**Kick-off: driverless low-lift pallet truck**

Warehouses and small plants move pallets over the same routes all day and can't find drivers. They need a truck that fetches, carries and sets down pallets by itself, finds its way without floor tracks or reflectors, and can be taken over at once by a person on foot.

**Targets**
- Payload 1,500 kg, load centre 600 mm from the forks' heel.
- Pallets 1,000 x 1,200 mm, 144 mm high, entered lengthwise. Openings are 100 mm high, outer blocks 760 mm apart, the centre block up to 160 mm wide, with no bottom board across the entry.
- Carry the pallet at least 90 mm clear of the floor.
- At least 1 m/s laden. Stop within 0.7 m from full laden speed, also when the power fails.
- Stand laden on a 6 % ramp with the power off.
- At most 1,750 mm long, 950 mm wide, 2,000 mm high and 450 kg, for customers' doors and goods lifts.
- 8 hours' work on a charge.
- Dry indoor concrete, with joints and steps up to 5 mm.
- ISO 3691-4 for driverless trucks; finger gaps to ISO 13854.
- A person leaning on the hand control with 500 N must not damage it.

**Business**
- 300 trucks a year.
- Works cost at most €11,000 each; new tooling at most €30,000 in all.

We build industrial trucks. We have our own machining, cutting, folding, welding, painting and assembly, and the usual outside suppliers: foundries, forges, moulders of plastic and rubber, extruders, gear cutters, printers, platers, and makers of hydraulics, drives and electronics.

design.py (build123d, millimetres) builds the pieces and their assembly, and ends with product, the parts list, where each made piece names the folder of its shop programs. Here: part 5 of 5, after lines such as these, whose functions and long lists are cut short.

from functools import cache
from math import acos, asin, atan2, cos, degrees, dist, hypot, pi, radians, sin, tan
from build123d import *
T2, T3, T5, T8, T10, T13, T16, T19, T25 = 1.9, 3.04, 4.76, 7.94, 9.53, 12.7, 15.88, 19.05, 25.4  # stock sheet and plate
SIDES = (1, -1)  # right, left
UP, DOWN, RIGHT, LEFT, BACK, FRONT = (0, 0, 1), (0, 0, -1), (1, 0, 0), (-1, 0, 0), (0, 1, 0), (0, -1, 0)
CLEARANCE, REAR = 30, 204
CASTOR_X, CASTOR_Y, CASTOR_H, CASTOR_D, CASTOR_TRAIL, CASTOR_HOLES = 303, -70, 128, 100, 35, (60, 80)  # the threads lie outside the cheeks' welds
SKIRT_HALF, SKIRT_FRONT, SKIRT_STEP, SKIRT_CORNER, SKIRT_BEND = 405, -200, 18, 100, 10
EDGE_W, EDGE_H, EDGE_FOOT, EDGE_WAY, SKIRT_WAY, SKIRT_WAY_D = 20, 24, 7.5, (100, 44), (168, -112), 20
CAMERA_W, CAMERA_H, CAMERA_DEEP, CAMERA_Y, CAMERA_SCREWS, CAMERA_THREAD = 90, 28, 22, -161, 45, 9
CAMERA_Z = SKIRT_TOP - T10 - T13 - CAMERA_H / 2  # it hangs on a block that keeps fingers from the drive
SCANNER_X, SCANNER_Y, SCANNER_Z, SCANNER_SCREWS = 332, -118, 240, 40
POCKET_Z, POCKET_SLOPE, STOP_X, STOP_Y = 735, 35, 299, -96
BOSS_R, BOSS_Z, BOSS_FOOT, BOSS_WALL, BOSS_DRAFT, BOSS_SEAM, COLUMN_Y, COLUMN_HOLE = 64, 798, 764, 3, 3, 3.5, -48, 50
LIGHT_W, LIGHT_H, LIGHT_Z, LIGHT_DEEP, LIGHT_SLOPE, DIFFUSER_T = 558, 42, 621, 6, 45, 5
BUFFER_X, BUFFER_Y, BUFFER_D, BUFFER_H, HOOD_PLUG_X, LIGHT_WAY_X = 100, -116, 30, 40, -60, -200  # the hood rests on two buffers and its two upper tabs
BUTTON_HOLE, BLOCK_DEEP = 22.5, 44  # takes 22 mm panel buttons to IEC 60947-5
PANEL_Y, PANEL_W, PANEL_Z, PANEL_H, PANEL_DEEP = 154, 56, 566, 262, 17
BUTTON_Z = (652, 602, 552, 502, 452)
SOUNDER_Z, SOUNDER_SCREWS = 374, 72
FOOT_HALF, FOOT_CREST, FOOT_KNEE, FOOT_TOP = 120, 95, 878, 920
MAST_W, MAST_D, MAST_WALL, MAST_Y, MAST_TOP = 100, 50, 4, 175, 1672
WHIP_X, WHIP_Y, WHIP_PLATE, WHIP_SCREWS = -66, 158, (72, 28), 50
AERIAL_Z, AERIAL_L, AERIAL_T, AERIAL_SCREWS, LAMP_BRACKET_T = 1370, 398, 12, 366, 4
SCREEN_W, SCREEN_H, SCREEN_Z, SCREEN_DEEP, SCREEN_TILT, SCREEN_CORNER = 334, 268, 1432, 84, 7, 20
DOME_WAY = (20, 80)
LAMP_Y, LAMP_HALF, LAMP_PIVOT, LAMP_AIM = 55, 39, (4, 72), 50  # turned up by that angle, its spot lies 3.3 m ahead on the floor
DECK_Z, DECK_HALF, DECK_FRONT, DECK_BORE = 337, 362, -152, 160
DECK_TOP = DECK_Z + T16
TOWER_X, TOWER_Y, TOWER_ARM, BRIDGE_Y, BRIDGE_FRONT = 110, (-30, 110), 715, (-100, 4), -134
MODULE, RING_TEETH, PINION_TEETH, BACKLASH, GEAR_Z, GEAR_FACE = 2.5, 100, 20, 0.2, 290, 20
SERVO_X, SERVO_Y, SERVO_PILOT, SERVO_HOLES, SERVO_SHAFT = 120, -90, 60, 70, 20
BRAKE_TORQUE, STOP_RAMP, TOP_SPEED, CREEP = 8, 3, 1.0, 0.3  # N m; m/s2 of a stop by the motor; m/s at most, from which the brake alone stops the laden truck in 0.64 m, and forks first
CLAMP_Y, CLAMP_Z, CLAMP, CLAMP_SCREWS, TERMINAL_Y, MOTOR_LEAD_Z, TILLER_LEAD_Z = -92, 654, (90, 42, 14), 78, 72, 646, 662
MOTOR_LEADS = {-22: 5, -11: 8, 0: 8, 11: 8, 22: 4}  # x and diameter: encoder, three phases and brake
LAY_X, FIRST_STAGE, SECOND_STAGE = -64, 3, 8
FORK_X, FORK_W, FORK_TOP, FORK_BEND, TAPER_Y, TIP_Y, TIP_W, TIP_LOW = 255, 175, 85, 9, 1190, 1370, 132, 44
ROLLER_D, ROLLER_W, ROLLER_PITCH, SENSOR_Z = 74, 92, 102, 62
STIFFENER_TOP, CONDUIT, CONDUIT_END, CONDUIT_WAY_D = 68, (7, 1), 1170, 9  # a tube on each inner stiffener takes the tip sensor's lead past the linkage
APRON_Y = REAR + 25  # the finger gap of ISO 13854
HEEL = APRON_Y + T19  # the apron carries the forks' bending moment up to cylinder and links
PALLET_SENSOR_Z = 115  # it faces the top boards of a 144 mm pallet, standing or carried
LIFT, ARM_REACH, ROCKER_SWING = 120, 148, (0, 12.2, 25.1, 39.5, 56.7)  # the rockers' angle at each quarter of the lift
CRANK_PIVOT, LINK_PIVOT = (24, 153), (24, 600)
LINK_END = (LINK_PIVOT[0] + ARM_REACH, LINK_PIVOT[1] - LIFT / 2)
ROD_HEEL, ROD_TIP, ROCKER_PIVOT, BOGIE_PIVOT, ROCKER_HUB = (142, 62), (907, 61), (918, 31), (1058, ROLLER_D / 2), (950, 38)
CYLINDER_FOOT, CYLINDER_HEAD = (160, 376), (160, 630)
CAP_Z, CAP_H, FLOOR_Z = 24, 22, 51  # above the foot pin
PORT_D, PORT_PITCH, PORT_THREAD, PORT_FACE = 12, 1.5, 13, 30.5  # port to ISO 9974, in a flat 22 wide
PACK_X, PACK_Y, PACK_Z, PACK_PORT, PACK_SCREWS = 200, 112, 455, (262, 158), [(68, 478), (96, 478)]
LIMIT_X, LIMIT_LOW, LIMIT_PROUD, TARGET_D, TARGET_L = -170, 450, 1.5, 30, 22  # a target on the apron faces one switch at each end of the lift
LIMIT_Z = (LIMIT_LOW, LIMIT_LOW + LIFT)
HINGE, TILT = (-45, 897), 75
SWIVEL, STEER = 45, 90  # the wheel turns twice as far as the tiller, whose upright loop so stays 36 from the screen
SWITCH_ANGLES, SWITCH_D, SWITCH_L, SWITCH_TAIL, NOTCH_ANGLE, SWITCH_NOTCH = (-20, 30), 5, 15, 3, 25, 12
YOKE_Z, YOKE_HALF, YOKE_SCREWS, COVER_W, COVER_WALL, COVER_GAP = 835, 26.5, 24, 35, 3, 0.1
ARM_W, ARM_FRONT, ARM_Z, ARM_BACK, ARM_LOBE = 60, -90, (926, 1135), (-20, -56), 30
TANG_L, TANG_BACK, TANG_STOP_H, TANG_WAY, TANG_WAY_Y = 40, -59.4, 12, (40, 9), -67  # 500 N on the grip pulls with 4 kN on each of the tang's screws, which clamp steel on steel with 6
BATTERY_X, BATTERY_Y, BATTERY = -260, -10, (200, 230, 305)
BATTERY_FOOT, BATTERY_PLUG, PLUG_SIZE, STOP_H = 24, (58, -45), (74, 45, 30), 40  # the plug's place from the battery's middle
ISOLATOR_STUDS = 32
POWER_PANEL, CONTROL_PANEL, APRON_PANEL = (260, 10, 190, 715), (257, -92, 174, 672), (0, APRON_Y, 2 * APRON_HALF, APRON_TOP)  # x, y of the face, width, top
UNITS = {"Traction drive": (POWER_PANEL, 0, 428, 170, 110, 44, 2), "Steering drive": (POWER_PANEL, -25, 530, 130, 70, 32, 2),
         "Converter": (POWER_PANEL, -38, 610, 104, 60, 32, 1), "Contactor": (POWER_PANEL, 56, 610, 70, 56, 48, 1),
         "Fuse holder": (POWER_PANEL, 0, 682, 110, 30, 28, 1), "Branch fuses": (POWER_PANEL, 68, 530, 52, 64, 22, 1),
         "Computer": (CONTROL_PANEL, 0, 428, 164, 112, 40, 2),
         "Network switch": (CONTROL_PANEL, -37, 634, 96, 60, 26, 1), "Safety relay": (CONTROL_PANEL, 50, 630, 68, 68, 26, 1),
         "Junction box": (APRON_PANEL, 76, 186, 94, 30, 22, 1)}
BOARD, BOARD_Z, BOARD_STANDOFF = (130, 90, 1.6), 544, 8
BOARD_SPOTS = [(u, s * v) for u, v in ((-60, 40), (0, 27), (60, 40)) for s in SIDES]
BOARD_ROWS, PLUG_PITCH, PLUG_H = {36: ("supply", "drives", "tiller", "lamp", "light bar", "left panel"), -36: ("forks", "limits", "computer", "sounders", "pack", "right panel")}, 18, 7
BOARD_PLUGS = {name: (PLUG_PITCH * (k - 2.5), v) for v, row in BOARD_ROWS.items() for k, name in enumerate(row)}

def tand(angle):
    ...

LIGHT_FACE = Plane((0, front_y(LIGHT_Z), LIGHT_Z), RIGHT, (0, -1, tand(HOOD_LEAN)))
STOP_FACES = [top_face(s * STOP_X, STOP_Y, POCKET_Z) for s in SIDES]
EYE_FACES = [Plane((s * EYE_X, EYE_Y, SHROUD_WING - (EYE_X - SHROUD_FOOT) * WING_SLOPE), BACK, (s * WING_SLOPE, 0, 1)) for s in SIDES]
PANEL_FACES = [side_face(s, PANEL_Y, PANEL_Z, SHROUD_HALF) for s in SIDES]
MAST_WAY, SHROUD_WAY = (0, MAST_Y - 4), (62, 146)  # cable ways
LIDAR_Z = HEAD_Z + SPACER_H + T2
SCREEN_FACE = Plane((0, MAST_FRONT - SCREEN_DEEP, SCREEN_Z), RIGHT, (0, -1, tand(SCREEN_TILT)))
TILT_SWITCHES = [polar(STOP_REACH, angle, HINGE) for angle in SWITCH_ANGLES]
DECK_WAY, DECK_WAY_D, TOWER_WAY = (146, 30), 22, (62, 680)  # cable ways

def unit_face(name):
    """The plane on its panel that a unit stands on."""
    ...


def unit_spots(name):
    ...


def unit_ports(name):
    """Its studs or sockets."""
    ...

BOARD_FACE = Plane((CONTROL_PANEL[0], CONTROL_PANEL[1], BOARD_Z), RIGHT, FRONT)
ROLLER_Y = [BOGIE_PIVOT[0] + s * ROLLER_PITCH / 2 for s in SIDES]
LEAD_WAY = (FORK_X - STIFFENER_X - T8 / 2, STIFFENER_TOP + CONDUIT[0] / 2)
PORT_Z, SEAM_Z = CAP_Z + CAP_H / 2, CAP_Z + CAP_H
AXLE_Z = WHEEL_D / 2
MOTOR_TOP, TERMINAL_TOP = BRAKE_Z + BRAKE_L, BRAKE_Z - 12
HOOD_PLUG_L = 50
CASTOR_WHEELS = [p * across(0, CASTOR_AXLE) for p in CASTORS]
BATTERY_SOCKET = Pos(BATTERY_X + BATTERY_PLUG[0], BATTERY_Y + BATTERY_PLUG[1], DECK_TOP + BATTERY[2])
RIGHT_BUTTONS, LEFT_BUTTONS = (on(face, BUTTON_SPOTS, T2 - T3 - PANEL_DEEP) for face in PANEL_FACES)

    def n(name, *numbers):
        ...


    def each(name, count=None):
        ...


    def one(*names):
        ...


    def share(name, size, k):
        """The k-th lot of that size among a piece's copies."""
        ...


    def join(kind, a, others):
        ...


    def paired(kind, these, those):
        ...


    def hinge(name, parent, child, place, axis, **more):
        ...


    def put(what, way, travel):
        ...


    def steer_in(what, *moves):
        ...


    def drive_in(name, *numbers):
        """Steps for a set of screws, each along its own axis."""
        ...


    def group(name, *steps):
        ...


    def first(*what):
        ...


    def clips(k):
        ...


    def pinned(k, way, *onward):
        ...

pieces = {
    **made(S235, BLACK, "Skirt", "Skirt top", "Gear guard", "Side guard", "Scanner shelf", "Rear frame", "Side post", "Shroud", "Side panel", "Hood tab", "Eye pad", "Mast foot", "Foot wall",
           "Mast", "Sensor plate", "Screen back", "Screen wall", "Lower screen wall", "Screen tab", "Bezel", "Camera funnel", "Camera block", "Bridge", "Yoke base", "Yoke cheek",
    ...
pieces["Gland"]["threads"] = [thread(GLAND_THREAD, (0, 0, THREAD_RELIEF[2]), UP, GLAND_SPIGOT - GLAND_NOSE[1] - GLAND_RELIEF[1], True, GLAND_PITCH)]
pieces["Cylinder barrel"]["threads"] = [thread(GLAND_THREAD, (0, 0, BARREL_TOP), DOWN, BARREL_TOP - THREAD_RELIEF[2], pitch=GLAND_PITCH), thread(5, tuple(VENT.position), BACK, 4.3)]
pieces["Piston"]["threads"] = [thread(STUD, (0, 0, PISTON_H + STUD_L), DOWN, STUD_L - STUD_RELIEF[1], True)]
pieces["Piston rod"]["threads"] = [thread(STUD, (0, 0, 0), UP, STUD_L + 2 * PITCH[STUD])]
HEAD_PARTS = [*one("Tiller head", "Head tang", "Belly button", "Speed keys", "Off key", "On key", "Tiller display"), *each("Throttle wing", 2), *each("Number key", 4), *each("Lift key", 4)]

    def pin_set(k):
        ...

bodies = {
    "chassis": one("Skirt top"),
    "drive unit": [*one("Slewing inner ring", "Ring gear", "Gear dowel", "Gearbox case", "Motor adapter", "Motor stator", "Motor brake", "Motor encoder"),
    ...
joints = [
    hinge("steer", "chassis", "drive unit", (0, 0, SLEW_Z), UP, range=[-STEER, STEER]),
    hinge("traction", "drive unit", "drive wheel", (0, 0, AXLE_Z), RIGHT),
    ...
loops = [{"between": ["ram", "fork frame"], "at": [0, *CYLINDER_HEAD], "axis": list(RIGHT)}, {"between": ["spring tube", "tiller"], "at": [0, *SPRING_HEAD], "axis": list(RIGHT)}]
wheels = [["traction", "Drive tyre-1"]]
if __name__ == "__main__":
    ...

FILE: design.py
    # Arc welds, but for the two projection-welded nuts; the conduits are brazed by torch; bushes, bearings, dowels and spring pins are pressed; the boot is only stretched over the column
    joins = [
        *join("weld", "Skirt top-1", [*one("Skirt", "Camera funnel", "Rear frame"), *each("Side guard", 2), *each("Cheek", 2), *each("Side post", 2)]),
        *join("weld", "Deck-1", [*one("Rear frame", "Battery stop"), *each("Side guard", 2), *each("Cheek", 2), *each("Tower", 2), *each("Foot lug", 2)]),
        *join("weld", "Rear frame-1", [*one("Shroud"), *each("Eye pad", 2), *each("Tower", 2), *each("Side post", 2), *each("Gap guard", 2)]),
        *join("weld", "Shroud-1", [*one("Mast foot"), *each("Side panel", 2), *each("Hood tab", 6), *each("Eye pad", 2)]),
        *join("weld", "Mast foot-1", each("Foot wall", 2)), *join("weld", "Foot wall-1", n("Hood tab", 7, 8)),
        *paired("weld", each("Cheek", 2), each("Scanner shelf", 2)),
        *paired("weld", each("Pivot eye", 7), [*each("Cheek", 2), *each("Tower", 2), *each("Link lug", 2), "Cylinder cap-1"]),
        *join("weld", "Apron-1", [c for name in ("Fork", "Heel lug", "Link lug", "Head lug") for c in each(name, 2)] + each("Stiffener", 4) + one("Switch target")),
        *join("weld", "Torque tube-1", n("Crank plate", 2, 4)), *paired("weld", n("Crank spacer", 1, 1, 2, 2), each("Crank plate", 4)),
        *join("weld", "Mast-1", one("Mast foot", "Sensor plate")),
        *join("weld", "Screen back-1", one("Screen wall", "Lower screen wall")), ["Screen wall-1", "Lower screen wall-1", "weld"],
        *paired("weld", each("Screen tab", 4), one("Screen wall", "Lower screen wall") * 2),
        *join("weld", "Yoke base-1", each("Yoke cheek", 2)), ["Bridge-1", "Lead bracket-1", "weld"],
        ["Cylinder cap-1", "Cylinder barrel-1", "weld"], *join("weld", "Tiller arm-1", [*one("Arm back", "Tang stop", "Hinge shield"), *each("Weld nut", 2)]),
        *paired("press", each("Pivot bush", 12), [*n("Pivot eye", 1, 2), *each("Rod eye", 2), *n("Pivot eye", 3, 4, 5, 6, 7), "Piston rod-1", *each("Heel lug", 2)]),
        *join("press", "Column housing-1", each("Column bearing outer", 2)), ["Ring gear-1", "Gear dowel-1", "press"],
        *join("press", "Column-1", [*each("Column bearing inner", 2), "Stop peg-1", "Boot-1", *each("Yoke dowel", 2)]), *join("press", "Yoke base-1", each("Yoke dowel", 2)),
        *[j for pin in one("Hinge pin", "Tiller stop pin", "Spring foot pin") for j in join("press", pin, each("Yoke cheek", 2))],
        ["Spring head pin-1", "Tiller arm-1", "press"],
        *join("glue", "Skirt-1", one("Contact edge", "Rating plate")), ["Light bar-1", "Hood-1", "glue"], ["Diffuser-1", "Light bar-1", "glue"], ["Touch glass-1", "Touch panel-1", "glue"],
    ]
    fork_steps = []

    for k, s, side in ((1, 1, "right"), (2, -1, "left")):
        x, inward, outward = s * FORK_X, (-s, 0, 0), (s, 0, 0)
        arms, plates = share("Rocker arm", 2, k), share("Bogie plate", 2, k)
        bodies |= {
            f"{side} link": [*share("Link plate", 2, k), *pin_set(4 + k), *pin_set(6 + k), *share("Shim ring", 2, 3 + k), *share("Shim ring", 2, 5 + k)],
            f"{side} rod": [*[f"{name}-{k}" for name in ("Push rod", "Rod sleeve", "Rod eye", "Rod adjuster", "Eye nut", "Rod nut")], *share("Rod gusset", 2, k), *share("Knuckle bush", 2, k), *n("Pivot bush", 2 + k)],
            f"{side} rocker": [*arms, *n("Rocker hub", k), *share("Rocker bush", 4, k), *n("Plain pin", k), *[c for lot in (7, 9, 11) for c in share("Shim ring", 2, lot + k)]],
            f"{side} bogie": [*plates, *n("Bogie pin", k), *share("Lock pin", 2, k), *share("Roller axle", 2, k), *share("Roller bearing inner", 4, k), *n("Circlip", *range(23 + 4 * k, 27 + 4 * k))],
            f"{side} castor": n("Castor fork", k), f"{side} castor wheel": n("Castor wheel", k), f"{side} eye": n("Eye ring", k),
        }
        joints += [
            hinge(f"{side} link", "chassis", f"{side} link", (s * TOWER_X, *LINK_PIVOT), RIGHT),
            hinge(f"{side} rod", "crank", f"{side} rod", (x, *ROD_HEEL), RIGHT),
            hinge(f"{side} rocker", "fork frame", f"{side} rocker", (x, *ROCKER_PIVOT), RIGHT),
            # The bogie swings freely and the floor keeps it level; its range here is what the lift asks of it
            hinge(f"{side} bogie", f"{side} rocker", f"{side} bogie", (x, *BOGIE_PIVOT), RIGHT, range=[0, ROCKER_SWING[-1]], after={"lift": LIFT}, holds_by="load"),
            hinge(f"{side} castor", "chassis", f"{side} castor", (s * CASTOR_X, CASTOR_Y, CASTOR_H), UP),
            hinge(f"{side} castor wheel", f"{side} castor", f"{side} castor wheel", tuple(CASTOR_WHEELS[k - 1].position), RIGHT),
            hinge(f"{side} eye", "chassis", f"{side} eye", tuple(EYE_FACES[k - 1].origin), tuple(EYE_FACES[k - 1].z_dir)),
        ]
        loops += [{"between": [f"{side} link", "fork frame"], "at": [s * TOWER_X, *LINK_END], "axis": list(RIGHT)},
                  {"between": [f"{side} rod", f"{side} rocker"], "at": [x, *ROD_TIP], "axis": list(RIGHT)}]
        wheels.append([f"{side} castor wheel", f"Castor wheel-{k}"])
        by_x = arms[::s]  # the arm toward +x first
        joins += [*join("weld", f"Fork-{k}", [f"Fork tip-{k}", *share("Stiffener", 2, k)]), [f"Fork tip-{k}", f"Fork nose-{k}", "weld"],
                  [f"Push rod-{k}", f"Rod sleeve-{k}", "weld"], *join("weld", f"Rocker hub-{k}", arms),
                  *[j for gusset in share("Rod gusset", 2, k) for j in join("weld", gusset, [f"Push rod-{k}", f"Rod sleeve-{k}"])],
                  *join("press", f"Rod sleeve-{k}", share("Knuckle bush", 2, k)), *paired("press", share("Rocker bush", 4, k), by_x * 2),
                  *paired("press", share("Lock pin", 2, k), plates), *join("press", f"Plain pin-{k}", arms), [f"Lead conduit-{k}", f"Stiffener-{2 * k}", "solder"]]
        for r, y, which in zip((2 * k - 1, 2 * k), ROLLER_Y, ("rear", "front")):
            name = f"{side} {which} roller"
            bodies[name] = [*n("Roller core", r), *n("Roller tread", r), *share("Roller bearing outer", 2, r)]
            joints.append(hinge(name, f"{side} bogie", name, (x, y, BOGIE_PIVOT[1]), RIGHT))
            wheels.append([name, f"Roller tread-{r}"])
            joins += join("press", f"Roller core-{r}", share("Roller bearing outer", 2, r))
            fork_steps.append(group(name, first(f"Roller core-{r}", f"Roller tread-{r}"),
                                    *[put(n("Roller bearing outer", b) + n("Roller bearing inner", b), way, 20) for b, way in ((2 * r - 1, RIGHT), (2 * r, LEFT))],
                                    put(n("Roller axle", r), RIGHT, 130), *clips(13 + r)))
        fork_steps += [
            group(f"{side} bogie", first(plates[0]), put([f"@{side} rear roller"], inward, 20), put([f"@{side} front roller"], inward, 20), put([plates[1]], inward, 20)),
            group(f"{side} adjuster", first(f"Rod adjuster-{k}"), put(n("Eye nut", k), FRONT, 40), put(n("Rod nut", k), BACK, 40)),
            group(f"{side} rod", first(f"Push rod-{k}"), put(n("Rod sleeve", k), BACK, 30), put(share("Rod gusset", 2, k), UP, 30),
                  put(n("Knuckle bush", 2 * k - 1), RIGHT, 25), put(n("Knuckle bush", 2 * k), LEFT, 25),
                  put([f"@{side} adjuster"], FRONT, 30), put(n("Rod eye", k), FRONT, 30), put(n("Pivot bush", 2 + k), RIGHT, 30)),
            group(f"{side} rocker", first(f"Rocker hub-{k}"), put([by_x[0]], RIGHT, 20), put([by_x[1]], LEFT, 20),
                  put(n("Rocker bush", 4 * k - 3, 4 * k - 1), RIGHT, 20), put(n("Rocker bush", 4 * k - 2, 4 * k), LEFT, 20),
                  put([f"@{side} bogie"], UP, 80), put(share("Shim ring", 2, 7 + k), UP, 40), put(n("Bogie pin", k), RIGHT, 155), put(share("Lock pin", 2, k), UP, 40),
                  put([f"@{side} rod"], UP, 60), put(share("Shim ring", 2, 9 + k), UP, 40), put(n("Plain pin", k), RIGHT, 155)),
            group(f"{side} stiffener", first(f"Stiffener-{2 * k}"), put(n("Lead conduit", k), UP, 10)),
            group(f"{side} fork", first(f"Fork-{k}"), put(n("Stiffener", 2 * k - 1), DOWN, 70), put([f"@{side} stiffener"], DOWN, 70), put(n("Fork tip", k), BACK, 30), put(n("Fork nose", k), BACK, 30)),
        ]

    def unit_steps(panel):
        names = [name for name in UNITS if UNITS[name][0] == panel]
        owners = [name for name in UNITS for _ in unit_spots(name)]
        return [put(one(*names), FRONT, 60), *drive_in("Unit screw", *[k for k, name in enumerate(owners, 1) if name in names])]

    def normal(plane, sign=1):
        return [round(sign * v, 5) for v in plane.z_dir]

    order = [
        # Deck, towers and lugs are welded first, and the slewing bearing's seat is milled in that weldment; then the drive frame is welded up
        *[group(f"tower {k}", first(f"Tower-{k}"), put(n("Pivot eye", 2 + k), RIGHT, 30)) for k in (1, 2)],
        group("deck", first("Deck-1"), put(each("Foot lug", 2) + one("Battery stop"), UP, 50), *[put([f"@tower {k}"], UP, 60) for k in (1, 2)]),
        first("Skirt top-1"), put(one("Skirt"), FRONT, 420), put(one("Camera funnel"), DOWN, 120),
        *[step for k, way in ((1, RIGHT), (2, LEFT)) for step in (
            group(f"cheek {k}", first(f"Cheek-{k}"), put(n("Pivot eye", k), way, 30), put(n("Scanner shelf", k), way, 30)), put([f"@cheek {k}"], UP, 60))],
        put(each("Side guard", 2), UP, 200), put(["@deck"], UP, 50), put(each("Side post", 2), BACK, 100), put(one("Rear frame"), BACK, 50), put(each("Gap guard", 2), BACK, 30),
        group("mast foot", first("Mast foot-1"), put(n("Foot wall", 1), FRONT, 20), put(n("Foot wall", 2), BACK, 20)),
        group("compartment", first("Shroud-1"), put(n("Side panel", 1) + n("Hood tab", 1, 2), LEFT, 40), put(n("Side panel", 2) + n("Hood tab", 3, 4), RIGHT, 40),
              put(each("Eye pad", 2) + n("Hood tab", 5, 6), DOWN, 30), put(["@mast foot"], UP, 30), put(n("Hood tab", 7, 8), FRONT, 30)),
        put(["@compartment"], UP, 620), put(one("Mast"), UP, 20), put(one("Sensor plate"), UP, 20),
        *[steer_in(n("Pivot bush", k), (-30 * s, 0, 0), (0, y, 0)) for k, s, y in ((1, 1, 250), (2, -1, 250), (5, 1, -300), (6, -1, -300))],
        # Side panels
        put(one("Shroud grommet"), DOWN, 15), put(one("Skirt grommet", "Deck grommet"), UP, 25), put(n("Tower grommet", 1), RIGHT, 25), put(n("Tower grommet", 2), LEFT, 25),
        *[put([name], normal(PANEL_FACES[0]), 50) for name in one("Key switch", "Mode selector", "Start button", "Halt button", "Reset button")],
        put([*one("Isolator"), *each("Service socket", 2), *each("Charging socket", 2)], normal(PANEL_FACES[1]), 50),
        put(each("Contact block", 5), normal(PANEL_FACES[0], -1), 16), put(one("Isolator switch") + n("Contact block", 6, 7, 8, 9), normal(PANEL_FACES[1], -1), 16),
        # Castors, each swivelled aside for the key; steering and traction
        put(each("Castor shim", 2), DOWN, 130),
        *[put([f"Castor plate-{k}", f"Castor fork-{k}", f"Castor wheel-{k}"], DOWN, 130) for k in (1, 2)],
        *[steer_in(n("Castor screw", k, k + 1, k + 4, k + 5), (0, 0, -24), (22 * s, 0, 0), (0, 0, -110)) for k, s in ((1, 1), (3, -1))],
        put(one("Slewing outer ring", "Slewing inner ring"), DOWN, 320), *drive_in("Slewing screw"),
        group("ring gear", first("Ring gear-1"), put(one("Gear dowel"), DOWN, 20)), put(["@ring gear"], DOWN, 300), *drive_in("Gear screw"),
        group("wheel gear", first(*one("Gearbox case", "Gearbox input", "Gearbox lay shaft", "Gearbox output")), put(one("Drive rim", "Drive tyre"), RIGHT, 120), *drive_in("Wheel screw")),
        steer_in(one("Steering servo", "Servo shaft"), (0, 0, 70), (0, -200, 0)), *drive_in("Servo screw"),
        steer_in(one("Steering encoder", "Encoder shaft"), (0, 0, 70), (0, -200, 0)), *drive_in("Encoder screw"),
        put(one("Steering pinion", "Encoder pinion"), DOWN, 60), *drive_in("Pinion set screw"),
        put(["@wheel gear"], DOWN, 300), steer_in(each("Gearbox screw"), (0, 0, 380), (0, -420, 0)),
        steer_in(one("Motor adapter"), (0, 0, 260), (0, -400, 0)), steer_in(each("Adapter screw"), (0, 0, 300), (0, -420, 0)),
        steer_in(one("Power pack"), (50, 0, 0), (0, -350, 0)), *drive_in("Pack screw"), put(n("Hose fitting", 2), DOWN, 20),
        steer_in(one("Motor stator", "Motor rotor", "Motor brake", "Motor encoder"), (0, 0, 220), (0, -400, 0)), steer_in(each("Motor screw"), (0, 0, 340), (0, -420, 0)),
        # The lift
        group("gland", first("Gland-1"), put(one("Rod seal"), UP, 30), put(one("Wiper"), UP, 20), put(one("Sealing ring"), DOWN, 30)),
        group("ram", first("Piston-1"), put(one("Piston seal"), DOWN, 15), put(one("Piston rod"), UP, 30)),
        group("cylinder", first("Cylinder cap-1"), put(n("Pivot eye", 7), DOWN, 20), put(one("Cylinder barrel"), UP, 20), put(n("Pivot bush", 9), RIGHT, 30),
              put(["@ram"], UP, 160), put(["@gland"], UP, 110), put(one("Breather"), FRONT, 10), put(n("Pivot bush", 10), RIGHT, 35), put(n("Hose fitting", 1), RIGHT, 20)),
        put(["@cylinder"], BACK, 120), *pinned(9, LEFT),
        *fork_steps,
        group("crank", first("Torque tube-1"), *[step for k, way in ((1, RIGHT), (2, LEFT)) for step in (
            put(n("Crank plate", 2 * k), way, 30), put(n("Crank spacer", k), way, 30), put(n("Crank plate", 2 * k - 1), way, 30))]),
        *[group(f"link lug {k}", first(f"Link lug-{k}"), put(n("Pivot eye", 4 + k), RIGHT, 30)) for k in (1, 2)],
        group("fork frame", first("Apron-1"), put(["@right fork"], BACK, 40), put(["@left fork"], BACK, 40), put(each("Heel lug", 2) + each("Head lug", 2) + one("Switch target"), FRONT, 40),
              put(["@link lug 1"], FRONT, 40), put(["@link lug 2"], FRONT, 40), put(n("Pivot bush", 7, 8, 11, 12), RIGHT, 30), put(each("Photo sensor", 3), BACK, 60),
              steer_in(n("Sensor nut", 1, 2), (0, -55, 0), (0, 0, -70)), put(n("Sensor nut", 3), FRONT, 50), *unit_steps(APRON_PANEL),
              put(["@crank"], FRONT, 100), put(n("Shim ring", 3, 4), DOWN, 60), put(one("Cross shaft"), RIGHT, 580), put(n("Shim ring", 5), RIGHT, 14), put(n("Shim ring", 6), LEFT, 14), *clips(11),
              *[step for k, side, way in ((1, "right", RIGHT), (2, "left", LEFT)) for step in (
                  put([f"@{side} rocker"], DOWN, 110), put(share("Shim ring", 2, 11 + k), DOWN, 40), put(n("Rocker pin", k), way, 180), *clips(11 + k), *pinned(2 + k, way),
                  put(share("Link plate", 2, k), FRONT, 60), put(share("Shim ring", 2, 5 + k), UP, 50), *pinned(6 + k, way))]),
        put(each("Lift switch", 2), BACK, 50), steer_in(each("Switch nut", 2), (0, -400, 0)),
        # The forks are levelled with the rods' adjusters, from below, and the nuts are locked
        put(["@fork frame"], BACK, 260), put(n("Shim ring", 1, 2), UP, 60), put(n("Shim ring", 7, 8, 9, 10), FRONT, 45), *pinned(1, LEFT), *pinned(2, RIGHT), *pinned(5, RIGHT), *pinned(6, LEFT), *pinned(10, LEFT, (0, 0, 25), (0, -400, 0)),
        # Electrics
        *[steer_in(n("Sounder", k), (-10 * s, 0, 0), (0, -380, 0)) for k, s in enumerate(SIDES, 1)], *drive_in("Sounder screw"),
        put(one("Battery", "Battery plug"), FRONT, 350), *drive_in("Battery screw"),
        group("power panel", first("Power panel-1"), *unit_steps(POWER_PANEL)), put(["@power panel"], RIGHT, 260), *drive_in("Panel screw", 1, 2),
        group("control panel", first("Control panel-1"), *unit_steps(CONTROL_PANEL), put(each("Board standoff", len(BOARD_SPOTS)), FRONT, 20), put(one("IO board"), FRONT, 40), *drive_in("Board screw")),
        put(["@control panel"], FRONT, 150), *drive_in("Panel screw", 3, 4),
        put(one("Camera block"), DOWN, 120), put(one("Depth camera"), DOWN, 110), *drive_in("Camera screw"),
        *[put([f"Scanner body-{k}", f"Scanner window-{k}"], FRONT, 130) for k in (1, 2)], *drive_in("Scanner screw"),
        put(one("Gear guard"), FRONT, 80), *drive_in("Guard screw"), put(one("Contact edge"), DOWN, 40), put(one("Rating plate"), LEFT, 10),
        *[put(n("Eye bolt", k) + n("Eye ring", k), normal(EYE_FACES[k - 1]), 30) for k in (1, 2)],
        # Tiller column: the upper bearing is pressed onto the bare column by its inner ring, then into the housing by its outer ring; the lower one goes in by both rings, with column and housing backed
        group("column shaft", first("Column-1"), put(["Column bearing outer-2", "Column bearing inner-2"], DOWN, 110)),
        group("column", first("Column housing-1"), put(one("Friction ring"), UP, 60), put(["@column shaft"], UP, 120), put(one("Column bearing outer", "Column bearing inner"), DOWN, 70),
              put(one("Stop peg"), BACK, 40), put(one("Column circlip"), DOWN, 40)),
        group("bridge", first("Bridge-1"), put(one("Lead bracket"), DOWN, 20), put(["@column"], UP, 50), *drive_in("Housing screw"), put(one("Column encoder", "Column encoder hub"), DOWN, 40),
              *drive_in("Column encoder screw"), *drive_in("Hub screw"), put(one("Hood socket"), DOWN, 20)),
        put(["@bridge"], UP, 120), *drive_in("Bridge screw"), put(each("Hood buffer", 2), UP, 15), put(one("Lead clamp"), FRONT, 30), *drive_in("Clamp screw"),
        put(one("Column cover"), UP, 80), *drive_in("Column cover screw"), put(one("Boot"), UP, 50),
        # Mast
        group("lidar", first("Lidar cover-1"), put(one("Lidar base", "Lidar window", "Lidar cap"), UP, 20), *drive_in("Lidar screw")),
        group("screen", first("Bezel-1"), put(one("Touch panel", "Touch glass"), normal(SCREEN_FACE), 50), *drive_in("Frame screw")),
        put(n("Mast grommet", 1), UP, 15), steer_in(n("Mast grommet", 2), (0, 0, -30), (-40, -15, 0), (0, 0, -150)), put(one("Dome body", "Dome"), DOWN, 20), *drive_in("Dome screw"),
        put(one("Lamp bracket", "Spot lamp"), UP, 30), *drive_in("Lamp screw"), *drive_in("Lamp pivot screw"),
        put(each("Lidar spacer", 4), UP, 20), *drive_in("Spacer screw"), put(["@lidar"], UP, 60), *drive_in("Cover screw"),
        put(one("Bar aerial"), RIGHT, 30), *drive_in("Aerial screw"), put(one("Aerial plate"), UP, 20), *drive_in("Aerial plate screw"), put(one("Whip aerial"), UP, 20),
        group("screen housing", first("Screen back-1"), put(one("Screen wall"), UP, 140), put(one("Lower screen wall"), DOWN, 140), put(each("Screen tab", 4), FRONT, 20)),
        put(["@screen housing"], FRONT, 200), *drive_in("Screen screw"), put(one("Screen grommet"), FRONT, 15), put(["@screen"], FRONT, 60), *drive_in("Bezel screw"),
        # Tiller
        group("yoke", first("Yoke base-1"), put(each("Yoke cheek", 2), UP, 20), put(one("Yoke grommet"), UP, 20),
              *[step for k, s in enumerate(SIDES, 1) for step in (put(share("Tilt switch", 2, k), (s, 0, 0), 20), steer_in(share("Tilt switch nut", 2, k), (-9 * s, 0, 0), (0, 30, 0)))]),

        put(["@yoke"], UP, 30), *drive_in("Yoke screw"), put(each("Yoke dowel", 2), UP, 30),
        put(one("Gas spring rod", "Gas spring tube"), FRONT, 60), put(each("Foot spacer", 2), FRONT, 40), put(one("Spring foot pin"), RIGHT, 60),
        group("arm", first("Tiller arm-1"), put(each("Weld nut", 2), BACK, 80), put(one("Tang stop"), BACK, 20), put(one("Arm back"), BACK, 30), put(one("Hinge shield"), FRONT, 20)),
        # Without its stop pin the arm leans back 12 degrees, where the spring is pinned at its free length; the arm is then pulled upright, and the stop pin goes in
        put(["@arm"], UP, 260), put(one("Hinge pin"), RIGHT, 70), put(each("Head spacer", 2), UP, 70), put(one("Spring head pin"), RIGHT, 70), put(one("Tiller stop pin"), RIGHT, 70),
        put(HEAD_PARTS, UP, 50), put(one("Arm cover"), FRONT, 15), *drive_in("Arm screw"), *drive_in("Head screw"),
        put(one("Yoke cover"), RIGHT, 50), put(one("Left yoke cover"), LEFT, 50), *drive_in("Yoke cover screw"),
        # The hood goes on last, and comes off first for service; its lead is plugged in while it stands ahead of the truck
        group("hood", first("Hood-1"), put(one("Light bar"), normal(LIGHT_FACE), 20), put(one("Diffuser"), normal(LIGHT_FACE), 20), put(each("Stop guard", 2), normal(STOP_FACES[0]), 40),
              put(each("Emergency stop", 2), normal(STOP_FACES[0]), 50), put(n("Contact block", 10, 11), normal(STOP_FACES[0], -1), 20)),
        put(one("Hood plug"), DOWN, 20), put(["@hood"], FRONT, 340), *drive_in("Hood screw"),
    ]

    def lead(d, *corners, finish="black rubber"):
        """A cable along straight runs, its corners bent to 3.2 diameters; a corner names its body last, unless that is the chassis."""
        spots = [Vector(c[:3]) for c in corners]
        ways = [(b - a).normalized() for a, b in zip(spots, spots[1:])]
        through = []
        for corner, spot, before, after in zip(corners, spots, ways[:1] + ways, ways + ways[-1:]):
            cut = 3.2 * d * tand(before.get_angle(after) / 2)
            stations = [(spot - before * cut, before), (spot + after * cut, after)] if cut > 0.5 else [(spot, after)]
            through += [[(*corner, "chassis")[3], [round(v, 2) for v in p], [round(v, 4) for v in way]] for p, way in stations]
        return {"d": d, "finish": finish, "through": through}

    def riding(body, *corners):
        return [(*c, body) for c in corners]

    def port(name, k, dx=0, out=0, dz=0):
        """A point by the tip of a unit's k-th stud or socket."""
        u, v = unit_ports(name)[k]
        return tuple(unit_face(name).from_local_coords((u + dx, v + dz, UNITS[name][5] + out)))

    def lug(name, k, dx=0, dz=0):
        return port(name, k, dx, -2.5, dz)

    def plug(name, k, out=22):
        return [port(name, k), port(name, k, out=out)]

    def header(name, out=22):
        return [tuple(BOARD_FACE.from_local_coords((*BOARD_PLUGS[name], BOARD_STANDOFF + BOARD[2] + PLUG_H + o))) for o in (0, out)]

    def block_back(s, k, dz, behind=0, aside=0):
        """A point at the terminals of a side panel's k-th device."""
        return tuple(((RIGHT_BUTTONS if s > 0 else LEFT_BUTTONS)[k] * Pos(aside, dz, -T2 - BLOCK_DEEP - behind)).position)

    def up_the_mast(k, dx, dy, start):
        """From a start on the control panel into the mast; dx and dy are its place in the bundle."""
        return [*start, (start[-1][0], start[-1][1], 694 + 6 * k), (140 + dx, -45 + dy, 738 + 3 * k), (SHROUD_WAY[0] + dx, 70, 748 + dy), (SHROUD_WAY[0] + dx, SHROUD_WAY[1] + dy, 748 - dy),
                (SHROUD_WAY[0] + dx, SHROUD_WAY[1] + dy, 825), (dx, MAST_WAY[1] + dy, 880)]

    def fork_lead(s, k):
        x, z = s * LEAD_WAY[0], LEAD_WAY[1]
        return lead(4, *riding("fork frame", (s * FORK_X, TIP_Y - 50, SENSOR_Z), (s * FORK_X, TIP_Y - 80, SENSOR_Z), (x, CONDUIT_END + 10, z), (x, APRON_Y - 14, z), (x, APRON_Y - 9, 126),
                               (port("Junction box", k)[0], APRON_Y - 42, 126), *plug("Junction box", k, 20)[::-1]))

    def through_the_deck(dx):
        return [(DECK_WAY[0] + dx, DECK_WAY[1], z) for z in (DECK_Z - 50, 440 - dx)]

    def battery_lead(dx):
        """Where a lead leaves the battery's plug."""
        return tuple((BATTERY_SOCKET * Pos(dx, PLUG_SIZE[1], PLUG_SIZE[2] / 2)).position)

    def to_the_motor(x, *start, finish="black rubber"):
        """From a start on the chassis up to the lead clamp, and from there free, over the motor, to its terminal box."""
        return lead(MOTOR_LEADS[x], *start, (x, RISER_Y, start[-1][2]), (x, RISER_Y, MOTOR_LEAD_Z), (x, CLAMP_Y, MOTOR_LEAD_Z),
                    *riding("drive unit", (x, TERMINAL_Y, MOTOR_LEAD_Z), (x, TERMINAL_Y, TERMINAL_TOP)), finish=finish)

    def up_the_column(x, *start):
        """From a start on the control panel through the lead clamp and the column into the yoke; the head's leads lie in front of the switches'."""
        s, behind = x / abs(x), 1 if abs(x) > 5 else -0.6
        place = (2 * s, COLUMN_Y + 2.2 * behind)
        return [*start, (x, RISER_Y + 5 + x, TILLER_LEAD_Z), (x, CLAMP_Y, TILLER_LEAD_Z), (*place, TILLER_LEAD_Z + 2 - 4 * behind), (*place, 862, "column")]

    def to_the_head(s):
        """From the yoke up the right or left side of the arm, and through the tang."""
        return [(14 * s, -56, 885, "column"), *riding("tiller", (16 * s, -66, 930), (15 * s, -62, 1070), (14 * s, TANG_WAY_Y + 1.5, ARM_Z[1] - TANG_L + 5), (14 * s, TANG_WAY_Y + 1.5, ARM_Z[1]))]

    def to_the_switch(s, k):
        """Out of the yoke's middle to the tail of the k-th tilt switch on a cheek."""
        return riding("column", (1.6 * s, *TILT_SWITCHES[k]), (s * (YOKE_HALF - 0.2 - SWITCH_L), *TILT_SWITCHES[k]))

    def from_the_hood(dy):
        """From the back of the hood's socket over the bridge toward the control panel."""
        return [(HOOD_PLUG_X, BUFFER_Y + dy, TOWER_ARM + 15), (HOOD_PLUG_X, BUFFER_Y + dy, 748), (20, -139 + dy, 744), (135, -139 + dy, 738)]

    RED, BLUE, ORANGE, YELLOW = "#b02020 rubber", "#2040a0 rubber", "#e07020 rubber", "yellow rubber"
    PUMP_Z, SWITCH_TOP, RISER_Y = PACK_Z + 203, 664, -138
    *CHARGE, PLUS, DATA, MINUS = (battery_lead(dx) for dx in (-27, -15, -2, 12, 26))

    # Rails
    #   48 V, battery with its own 125 A fuse; connector, isolator, 100 A fuse, main contactor: traction drive 120 A peak, with 16 mm2 to it and 10 mm2 to its motor
    #   48 V, branch fuses behind the contactor: pump 25 A on 30 A and 6 mm2, steering drive on 15 A and 2.5 mm2; both return to the traction drive's minus stud
    #   48 V, charging sockets: 35 A on 10 mm2 to the charging contacts of the battery's plug, which its management switches
    #   24 V, converter, 10 A, fed ahead of the contactor and switched by the key: computer, network switch, safety relay, IO board
    #   key off: one contact stops the truck through the safety relay, one tells the IO board, which shuts the computer down, and one ends the 24 V rail 30 s later
    #   3.3 V, 0.5 A, is made on the IO board; the camera takes 5 V from the computer; screen and lidars take 24 V with their Ethernet
    # Loads and inputs
    #   traction motor: three cores and its encoder's lead from the traction drive; its brake: a lead of its own from the safety relay
    #   steering servo with its brake: one cable from the steering drive; steering encoder: one channel each to computer and safety relay
    #   pump's start solenoid and lowering valve: IO board's "pack" outputs, through contacts of the safety relay; light bar, spot lamp and sounders: its other outputs
    #   fork and pallet sensors (through the junction box), lift switches, and the state of panel buttons and isolator: IO board inputs; tiller head and column encoder: IO board, CAN
    #   data of corner lidars and camera: computer; screen, both 3D lidars and both aerials: network switch
    # Stop circuit, two channels, to ISO 3691-4
    #   into the safety relay: both emergency stops (through the hood's plug), halt button, key, contact edge, corner lidars, fork tip sensors, reset, mode selector, four tilt switches,
    #   belly button, steering angle, wheel speed and direction (repeated by the traction drive) and the contactor's mirror contact, without which it won't reset
    #   out of it: quick stop; safe torque off of both drives; two contacts in series between the traction drive's brake output and the brake; pack; contactor's coil; scanner fields
    #   a stop halts the lift at once and has the motor slow the truck at STOP_RAMP: 0.17 m from TOP_SPEED empty; laden, at its peak torque, 0.35 m
    #   at standstill, after 1 s, or as soon as the speed falls more slowly than WATCHED_RAMP, the relay takes the torque off and closes the brake by itself, whatever contactor, drives and computer do
    #   automatic: travel needs both upright switches on and both others off; the scanners' fields follow speed and steering angle
    #   automatic, forks first or turning on the spot: the scanners don't see the fork lane, so the relay stops the truck above CREEP, or when a tip sensor finds something or falls silent
    #   manual: the fields are muted, speed is held to TOP_SPEED as in automatic, and travel needs both upright switches off and both others on, from 18 to 64 degrees
    #   either mode so needs a switch of each channel to be on; a dead one, a broken lead or channels that disagree stop the truck
    #   belly button open: the relay stops any travel toward the operator, and allows only CREEP the other way
    # Fixed leads are tied to frame and hood every 200 mm, and run in conduits in the forks; ties, lugs and small plugs are not drawn
    cables = [
        # Power
        lead(9, PLUS, (PLUS[0], PANEL_Y - ISOLATOR_STUDS / 2, PLUS[2]), block_back(-1, 0, 0, 10, ISOLATOR_STUDS / 2), finish=RED),
        lead(9, block_back(-1, 0, 0, 10, -ISOLATOR_STUDS / 2), (-150, PANEL_Y + ISOLATOR_STUDS / 2, 660), (-150, 72, 680), (147, 72, 680), (147, -15.5, 682), lug("Fuse holder", 0, -6), finish=RED),
        lead(9, MINUS, (MINUS[0], 51, 676), (100, 51, 676), (157, 51, 698), (157, -31.5, 704), (157, -31.5, 428), lug("Traction drive", 0, -6), finish=BLUE),
        lead(9, lug("Fuse holder", 1, 6), (329, -35.5, 682), lug("Contactor", 1, dz=6), finish=RED),
        lead(9, lug("Contactor", 0, dz=-6), (303, -35.5, 560), (323, -31.5, 500), lug("Traction drive", 4, dz=6), finish=RED),
        *[to_the_motor(11 * k, lug("Traction drive", 2 + k, dz=-6), (260 + 31.5 * k, -40, 380 - 10 * k), (95, -40, 404 - 10 * k), finish=ORANGE) for k in (-1, 0, 1)],
        lead(6, lug("Traction drive", 4, 6), (350, -31.5, 428), (350, -40, 520), *plug("Branch fuses", 1, 30)[::-1], finish=RED),
        lead(6, (342, 1, 548), (366, 1, 548), (366, 45, 560), (310, 45, PUMP_Z), (PACK_X + 24, PACK_Y - 3, PUMP_Z), finish=RED),
        lead(6, (PACK_X - 24, PACK_Y - 3, PUMP_Z), (146, 100, PUMP_Z + 4), (148, 0, 645), (148, -18, 462), (180, -40, 446), lug("Traction drive", 0, -4, 4), finish=BLUE),
        lead(4, *plug("Branch fuses", 0, 36), *plug("Steering drive", 7, 26)[::-1], finish=RED),
        lead(4, lug("Traction drive", 0, dz=6), (197, -42, 500), *plug("Steering drive", 0)[::-1], finish=BLUE),
        lead(4, lug("Fuse holder", 1, -6), (254.5, -44, 682), *plug("Converter", 5)[::-1], finish=RED),
        lead(4, *plug("Steering drive", 1, 18), *plug("Converter", 1, 18)[::-1], finish=BLUE),
        lead(3, block_back(1, 0, 0, 0, 8), block_back(1, 0, 0, 16, 8), (312, 112, BUTTON_Z[0] + 10), (358, 60, BUTTON_Z[0] + 10), (358, 0, 655), (250, 0, 655), (250, 0, 640)),  # key input
        lead(5, *plug("Converter", 0, 30), (160, -70, 630), (160, -131, 600), *header("supply")[::-1]),
        lead(5, *plug("Converter", 2, 48), (152, -76, 600), (152, -148, 590), (162, -152, 474), *plug("Computer", 0, 20)[::-1]),
        lead(5, *plug("Converter", 3, 36), (200, -62, 698), (190, -101, 698), (190, -101, SWITCH_TOP)),
        lead(5, *plug("Converter", 4, 36), (270, -58, 682), (276, -140, 686), *plug("Safety relay", 0)[::-1]),
        *[lead(8, (x, y, z), (x, 118, z), (x, 118, BUTTON_Z[k]), (BATTERY_X - 30, PANEL_Y, BUTTON_Z[k]), block_back(-1, k, 0), finish=finish) for k, (x, y, z), finish in zip((3, 4), CHARGE, (RED, BLUE))],
        # Motors, brake and encoders
        to_the_motor(-22, (215, -26, 462), (215, -48, 462), (90, -41, 430)),
        to_the_motor(22, *plug("Safety relay", 10, 19), finish=YELLOW),
        lead(7, *plug("Steering drive", 2, 40), (160, -62, 555), (160, -126, 550), (SERVO_X + 12, -126, 550), finish=ORANGE),
        lead(5, (-SERVO_X, SERVO_Y, DECK_TOP + 68), (-SERVO_X, SERVO_Y, 460), (-80, -152, 460), (180, -156, 456), *plug("Computer", 1, 24)[::-1]),
        lead(4, (5 - SERVO_X, SERVO_Y, DECK_TOP + 68), (5 - SERVO_X, SERVO_Y, 452), (-80, -152, 452), (130, -152, 452), (130, -152, 638), *plug("Safety relay", 5, 34)[::-1], finish=YELLOW),
        # CAN and Ethernet
        lead(5, DATA, (DATA[0], 20, DATA[2]), (DATA[0], 53, 690), (134, 53, 690), (134, -52, 640), *plug("Steering drive", 3, 30)[::-1]),
        lead(5, *plug("Steering drive", 5, 28), (260, -50, 466), (260, -26, 466)),
        lead(4, *plug("Steering drive", 4, 52), (164, -78, 590), (164, -140, 594), *header("drives", 30)[::-1]),
        lead(4, *header("computer", 42), *plug("Computer", 4, 19)[::-1]),
        lead(5, *plug("Network switch", 4, 17), (276, -135, 640), (276, -130, 545), (302.5, -146, 505), *plug("Computer", 8, 20)[::-1]),
        # The hood's own leads; the first hangs in a loop that lets the hood stand 400 ahead
        lead(6, (HOOD_PLUG_X, BUFFER_Y, TOWER_ARM - HOOD_PLUG_L), (HOOD_PLUG_X, BUFFER_Y, 480), (-140, -128, 480), (-140, -146, 697), (-240, -146, 697), (-STOP_X + 15, STOP_Y - 8, 697), finish=YELLOW),
        lead(5, (-STOP_X, STOP_Y - 19, 706), (-STOP_X, -153, 706), (STOP_X, -153, 706), (STOP_X, STOP_Y - 19, 706), finish=YELLOW),
        lead(4, (-STOP_X + 8, STOP_Y - 19, 693), (-STOP_X + 8, -143, 693), (-240, -143, LIGHT_Z), (LIGHT_WAY_X, -143, LIGHT_Z - 2), tuple(LIGHT_FACE.from_local_coords((LIGHT_WAY_X, 0, -LIGHT_DEEP)))),
        # Stop circuit
        lead(5, *from_the_hood(-3), (172, -149, 680), (port("Safety relay", 1)[0], -149, 680), *plug("Safety relay", 1, 20)[::-1], finish=YELLOW),
        lead(4, (EDGE_WAY[0], SKIRT_FRONT, EDGE_WAY[1]), (EDGE_WAY[0], -165, EDGE_WAY[1]), (SKIRT_WAY[0] + 4, SKIRT_WAY[1], 110), (SKIRT_WAY[0] + 4, SKIRT_WAY[1], DECK_Z - 6), (174, -165, DECK_Z - 6), (174, -165, 366),
             (176, -142, 420), (176, -145, 606), (334, -144, 606), (334, -144, 654), *plug("Safety relay", 2, 12)[::-1], finish=YELLOW),
        *[lead(4, (s * (SCANNER_X - 20), SCANNER_Y - 21, 231), (s * 285, -160, 231), (x, -160, 231), (x, -160, 366), (x - 8, -148, 420), (x - 8, -148, z - 36), (186, -132, z), *plug("Safety relay", k, 14)[::-1])
          for s, x, k, z in ((1, 192, 6, 622), (-1, 152, 3, 632))],
        *[lead(4, block_back(1, k, -10, 0, 8), block_back(1, k, -10, 16, 8), (312, 112, BUTTON_Z[k] - 10), (x, 70, BUTTON_Z[k] - 10), (x, -70, z - 16), (360, -102, z), (329, -102, z), finish=YELLOW)
          for k, x, z in ((4, 377, 620), (3, 372, 627), (1, 372, 648), (0, 372, 657))],
        # Each channel's lead divides in the yoke, to its two tilt switches
        *[lead(3, *up_the_column(9 * s, *plug("Safety relay", k, out), (150, -118 - out, z), (100, RISER_Y + 5 + 9 * s, TILLER_LEAD_Z)), (1.6 * s, -15, 862, "column"), *to_the_switch(s, 0), finish=YELLOW)
          for s, k, out, z in ((1, 4, 26, 643), (-1, 8, 38, 618))],
        *[lead(3, *to_the_switch(s, 0)[::-1], *to_the_switch(s, 1), finish=YELLOW) for s in SIDES],
        lead(3, *up_the_column(-3, *plug("Safety relay", 7, 26), (150, -144, 626), (100, RISER_Y + 2, TILLER_LEAD_Z)), *to_the_head(-1), finish=YELLOW),
        lead(4, (329, -102, 640), (352, -102, 640), (356, -15, 625), (339, -15, 625), finish=YELLOW),
        lead(5, (300, -101, SWITCH_TOP), (300, -101, 681), (292, -64, 681), (292, -56, 466), (292, -26, 466), finish=YELLOW),
        lead(4, (290, -101, SWITCH_TOP), (290, -101, 678), (282, -70, 678), (278, -66, 590), *plug("Steering drive", 6, 44)[::-1], finish=YELLOW),
        # Sensors on the chassis
        lead(4, (CAMERA_W / 2, CAMERA_Y + 11, CAMERA_Z), (120, CAMERA_Y + 11, CAMERA_Z), (SKIRT_WAY[0] - 4, SKIRT_WAY[1], CAMERA_Z), (SKIRT_WAY[0] - 4, SKIRT_WAY[1], DECK_Z - 6), (166, -165, DECK_Z - 6), (166, -165, 366),
             (224, -150, 420), *plug("Computer", 2, 18)[::-1]),
        *[lead(5, (s * (SCANNER_X - 20), SCANNER_Y - 21, 220), (s * 285, -160, 220), (x, -160, 220), (x, -159, 366), (port("Computer", k)[0], -152, 420), *plug("Computer", k, 20)[::-1])
          for s, x, k in ((1, 200, 5), (-1, 160, 3))],
        *[lead(4, (LIMIT_X, REAR + LIMIT_PROUD - 40, z), (LIMIT_X, 140 + 8 * k, z), (LIMIT_X + 6 * k, 140 + 8 * k, 665), (LIMIT_X + 6 * k, 59 + 6 * k, 665), (125 + 5 * k, 59 + 6 * k, 665), (125 + 5 * k, -60, 630),
               (146 - 5 * k, -141, 590), (156, -141, 520 + 5 * k), *header("limits", 32)[::-1]) for k, z in enumerate(LIMIT_Z)],
        # Sensors on the forks
        fork_lead(1, 4), fork_lead(-1, 0),
        lead(4, *riding("fork frame", (0, HEEL - 50, PALLET_SENSOR_Z), (0, HEEL - 65, PALLET_SENSOR_Z), *plug("Junction box", 1, 26)[::-1])),
        # The trunks hang free from the deck's grommet, and slacken as the forks rise; the second takes the tip sensors to the safety relay
        lead(6, *riding("fork frame", *plug("Junction box", 2, 30)), *through_the_deck(-3), (138, -20, 462), (164, -66, 494), (164, -131, 508), *header("forks")[::-1]),
        lead(4, *riding("fork frame", *plug("Junction box", 3, 30)), *through_the_deck(4), (144, -34, 446), (155, -60, 470), (155, -70, 570), (160, -112, 604), (200, -121, 600), (264, -140, 592),
             *plug("Safety relay", 9, 14)[::-1], finish=YELLOW),
        # Valves, lamps, panels and sounders
        lead(4, (PACK_PORT[0] + 59, PACK_Y - 30, PACK_Z + 22), (350, PACK_Y - 30, PACK_Z + 22), (362, 30, 490), (358, -80, 490), (352, -102, 612), (329, -102, 612)),
        lead(4, *plug("Safety relay", 11, 16), (334, -140, 500), *header("pack", 28)[::-1]),
        lead(4, *from_the_hood(3), (166, -134, 670), (170, -130, 600), (250, -136, 598), *header("light bar", 28)[::-1]),
        *[lead(3, block_back(s, k, -10), block_back(s, k, -10, 12), block_back(s, k + 1, 10, 12), block_back(s, k + 1, 10)) for s, links in ((1, 4), (-1, 2)) for k in range(links)],
        lead(6, block_back(1, 0, 10), block_back(1, 0, 10, 24), (300, 110, 690), (364, 50, 690), (366, -80, 560), (342, -131, 520), *header("right panel")[::-1]),
        lead(6, block_back(-1, 0, 10), block_back(-1, 0, 10, 24), (-185, 150, 694), (-185, 65, 694), (141, 65, 694), (141, -20, 692), (160, -120, 640), (200, -151, 598), (280, -150, 596), *header("left panel", 40)[::-1]),
        *[lead(4, (s * 373, PANEL_Y, SOUNDER_Z), (s * 350, PANEL_Y, SOUNDER_Z), (s * 372, 100, SOUNDER_Z + 6), (s * 366, -124, 364), (s * 318, -157, 364), (264 + 3 * s, -157, 364), (264 + 3 * s, -158, 440),
               *header("sounders", 49)[::-1]) for s in SIDES],
        # Mast
        lead(6, *up_the_mast(0, 0, -8, plug("Network switch", 0)), (0, MAST_WAY[1] - 3, SCREEN_Z), (0, 100.5, SCREEN_Z)),
        lead(6, *up_the_mast(1, 7, 2, plug("Network switch", 1)), (7, MAST_WAY[1] + 2, 1698), (34, 112, 1698), (60, 92, 1722), (36, 114, 1742), (7, 124, LIDAR_Z + 10)),
        lead(6, *up_the_mast(2, -7, 2, plug("Network switch", 2)), (-7, MAST_WAY[1] + 2, 1700), (*DOME_WAY, 1700), (*DOME_WAY, MAST_TOP)),
        lead(4, *up_the_mast(3, 0, 9, header("lamp", 36)), (0, MAST_WAY[1] + 9, 1710), (22, 108, 1710), (30, 112, 1782), (14, 81, 1768, "lamp")),
        lead(3, *up_the_mast(4, 8, -7, [(246, -101, SWITCH_TOP)]), (8, MAST_WAY[1] - 7, 1200), (20, MAST_Y, AERIAL_Z), (MAST_W / 2, MAST_Y, AERIAL_Z)),
        lead(3, *up_the_mast(5, -8, -7, [(234, -101, SWITCH_TOP)])[:-1], (WHIP_X, WHIP_Y, 870), (WHIP_X, WHIP_Y, FOOT_TOP + T2 - 11)),
        # Tiller
        lead(4, *up_the_column(3, *header("tiller", 20), (200, -126, 612), (160, -128, 660), (100, RISER_Y + 8, TILLER_LEAD_Z)), *to_the_head(1)),
        lead(4, (33, COLUMN_Y - 19, 702), (70, -88, 700), (90, -125, 690), (146, -146, 648), *header("tiller", 38)[::-1]),
        # Hydraulic hose, DN6
        lead(12, (*PACK_PORT, PACK_Z - 28), (*PACK_PORT, 384), (210, 186, 390), (150, 182, 404), *riding("cylinder", (100, CYLINDER_FOOT[0], CYLINDER_FOOT[1] + PORT_Z), (PORT_FACE + 28, CYLINDER_FOOT[0], CYLINDER_FOOT[1] + PORT_Z))),
    ]

    ENTRY_SECONDS = 1.2
    ENTRY = int(degrees(1000 * CREEP * ENTRY_SECONDS / AXLE_Z))  # the wheel's turn as the forks creep into the pallet

    def lift_to(quarter):
        return {"move": {"lift": LIFT * quarter / 4, "right bogie": ROCKER_SWING[quarter], "left bogie": ROCKER_SWING[quarter]}, "seconds": 0.3, "steady": True}

    product = {
        "name": "Autonomous pallet truck, 1,500 kg",
        "yearly": 300,
        "pieces": pieces, "bodies": bodies, "joins": joins, "joints": joints, "loops": loops, "cables": cables, "order": order,
        "couples": [
            {"follows": "steering pinion", "drive": "steer", "ratio": -RING_TEETH / PINION_TEETH, "between": ["Steering pinion-1", "Ring gear-1"]},
            {"follows": "encoder pinion", "drive": "steer", "ratio": -RING_TEETH / PINION_TEETH, "between": ["Encoder pinion-1", "Ring gear-1"]},
            {"follows": "lay shaft", "drive": "traction", "ratio": SECOND_STAGE, "between": ["Gearbox lay shaft-1", "Gearbox output-1"], "unit": True},
            {"follows": "rotor", "drive": "lay shaft", "ratio": -FIRST_STAGE, "between": ["Gearbox input-1", "Gearbox lay shaft-1"], "unit": True},
        ],
        "stops": [
            {"joint": "lift", "at": 0, "between": ["Piston-1", "Cylinder cap-1"]}, {"joint": "lift", "at": LIFT, "between": ["Piston-1", "Gland-1"]},
            *[{"joint": "tiller tilt", "at": angle, "between": ["Tiller arm-1", "Tiller stop pin-1"]} for angle in (0, TILT)],
            *[{"joint": "tiller swivel", "at": s * SWIVEL, "between": ["Stop peg-1", "Column housing-1"]} for s in SIDES],
        ],
        "drives": [
            {"joint": "traction", "by": ["Motor stator-1", "Motor rotor-1"], "rated": 140, "peak": 350, "speed": round(degrees(1000 * TOP_SPEED / AXLE_Z), 1), "brake": True},  # 6.5 N m at the motor, 24:1; held to TOP_SPEED
            {"joint": "steer", "by": ["Steering servo-1", "Servo shaft-1"], "rated": 100, "peak": 300, "speed": 200, "brake": True},  # 1.12 N m at the motor, 100:1
            {"joint": "lift", "by": ["Cylinder barrel-1", "Piston-1"], "rated": 19600, "peak": 21600, "speed": 35, "brake": True},  # 100 and 110 bar on a 50 mm piston; what holds it is the pack's check valve
        ],
        "tools": [{"on": "Fork-1", "at": [0, HEEL + 600, FORK_TOP], "payload_kg": 1500}],
        "carries": [{"on": ["Fork-1", "Fork-2"], "newtons": 14715}],
        "rolls": {"along": list(FRONT), "wheels": wheels, "driven_by": "traction"},
        "show": [
            {"move": {"lamp aim": LAMP_AIM}, "seconds": 0.3},
            {"move": {"traction": -ENTRY}, "seconds": ENTRY_SECONDS, "steady": True},
            *[lift_to(quarter) for quarter in (1, 2, 3, 4)],
            {"move": {"traction": 360 - ENTRY}, "seconds": 1.2},
            {"move": {"tiller tilt": 45}, "seconds": 0.4},
            {"move": {"steer": STEER, "tiller swivel": SWIVEL}, "seconds": 0.7},
            {"move": {"steer": 0, "tiller swivel": 0}, "seconds": 0.7},
            {"move": {"tiller tilt": 0}, "seconds": 0.4},
            *[lift_to(quarter) for quarter in (3, 2, 1, 0)],
        ],
        "spec": {
            "size": [850, 1590, 1800], "grams": 375000, "volts": 48, "run_hours": 8,
            "flows": [{"of": "oil", "bar": 110, "in": [PORT_FACE + 24, CYLINDER_FOOT[0], CYLINDER_FOOT[1] + PORT_Z], "out": [0, CYLINDER_FOOT[0], CYLINDER_FOOT[1] + FLOOR_Z], "bore": 5}],
            "loads": [{"in": "Cylinder barrel-1", "bar": 110}],
        },
    }
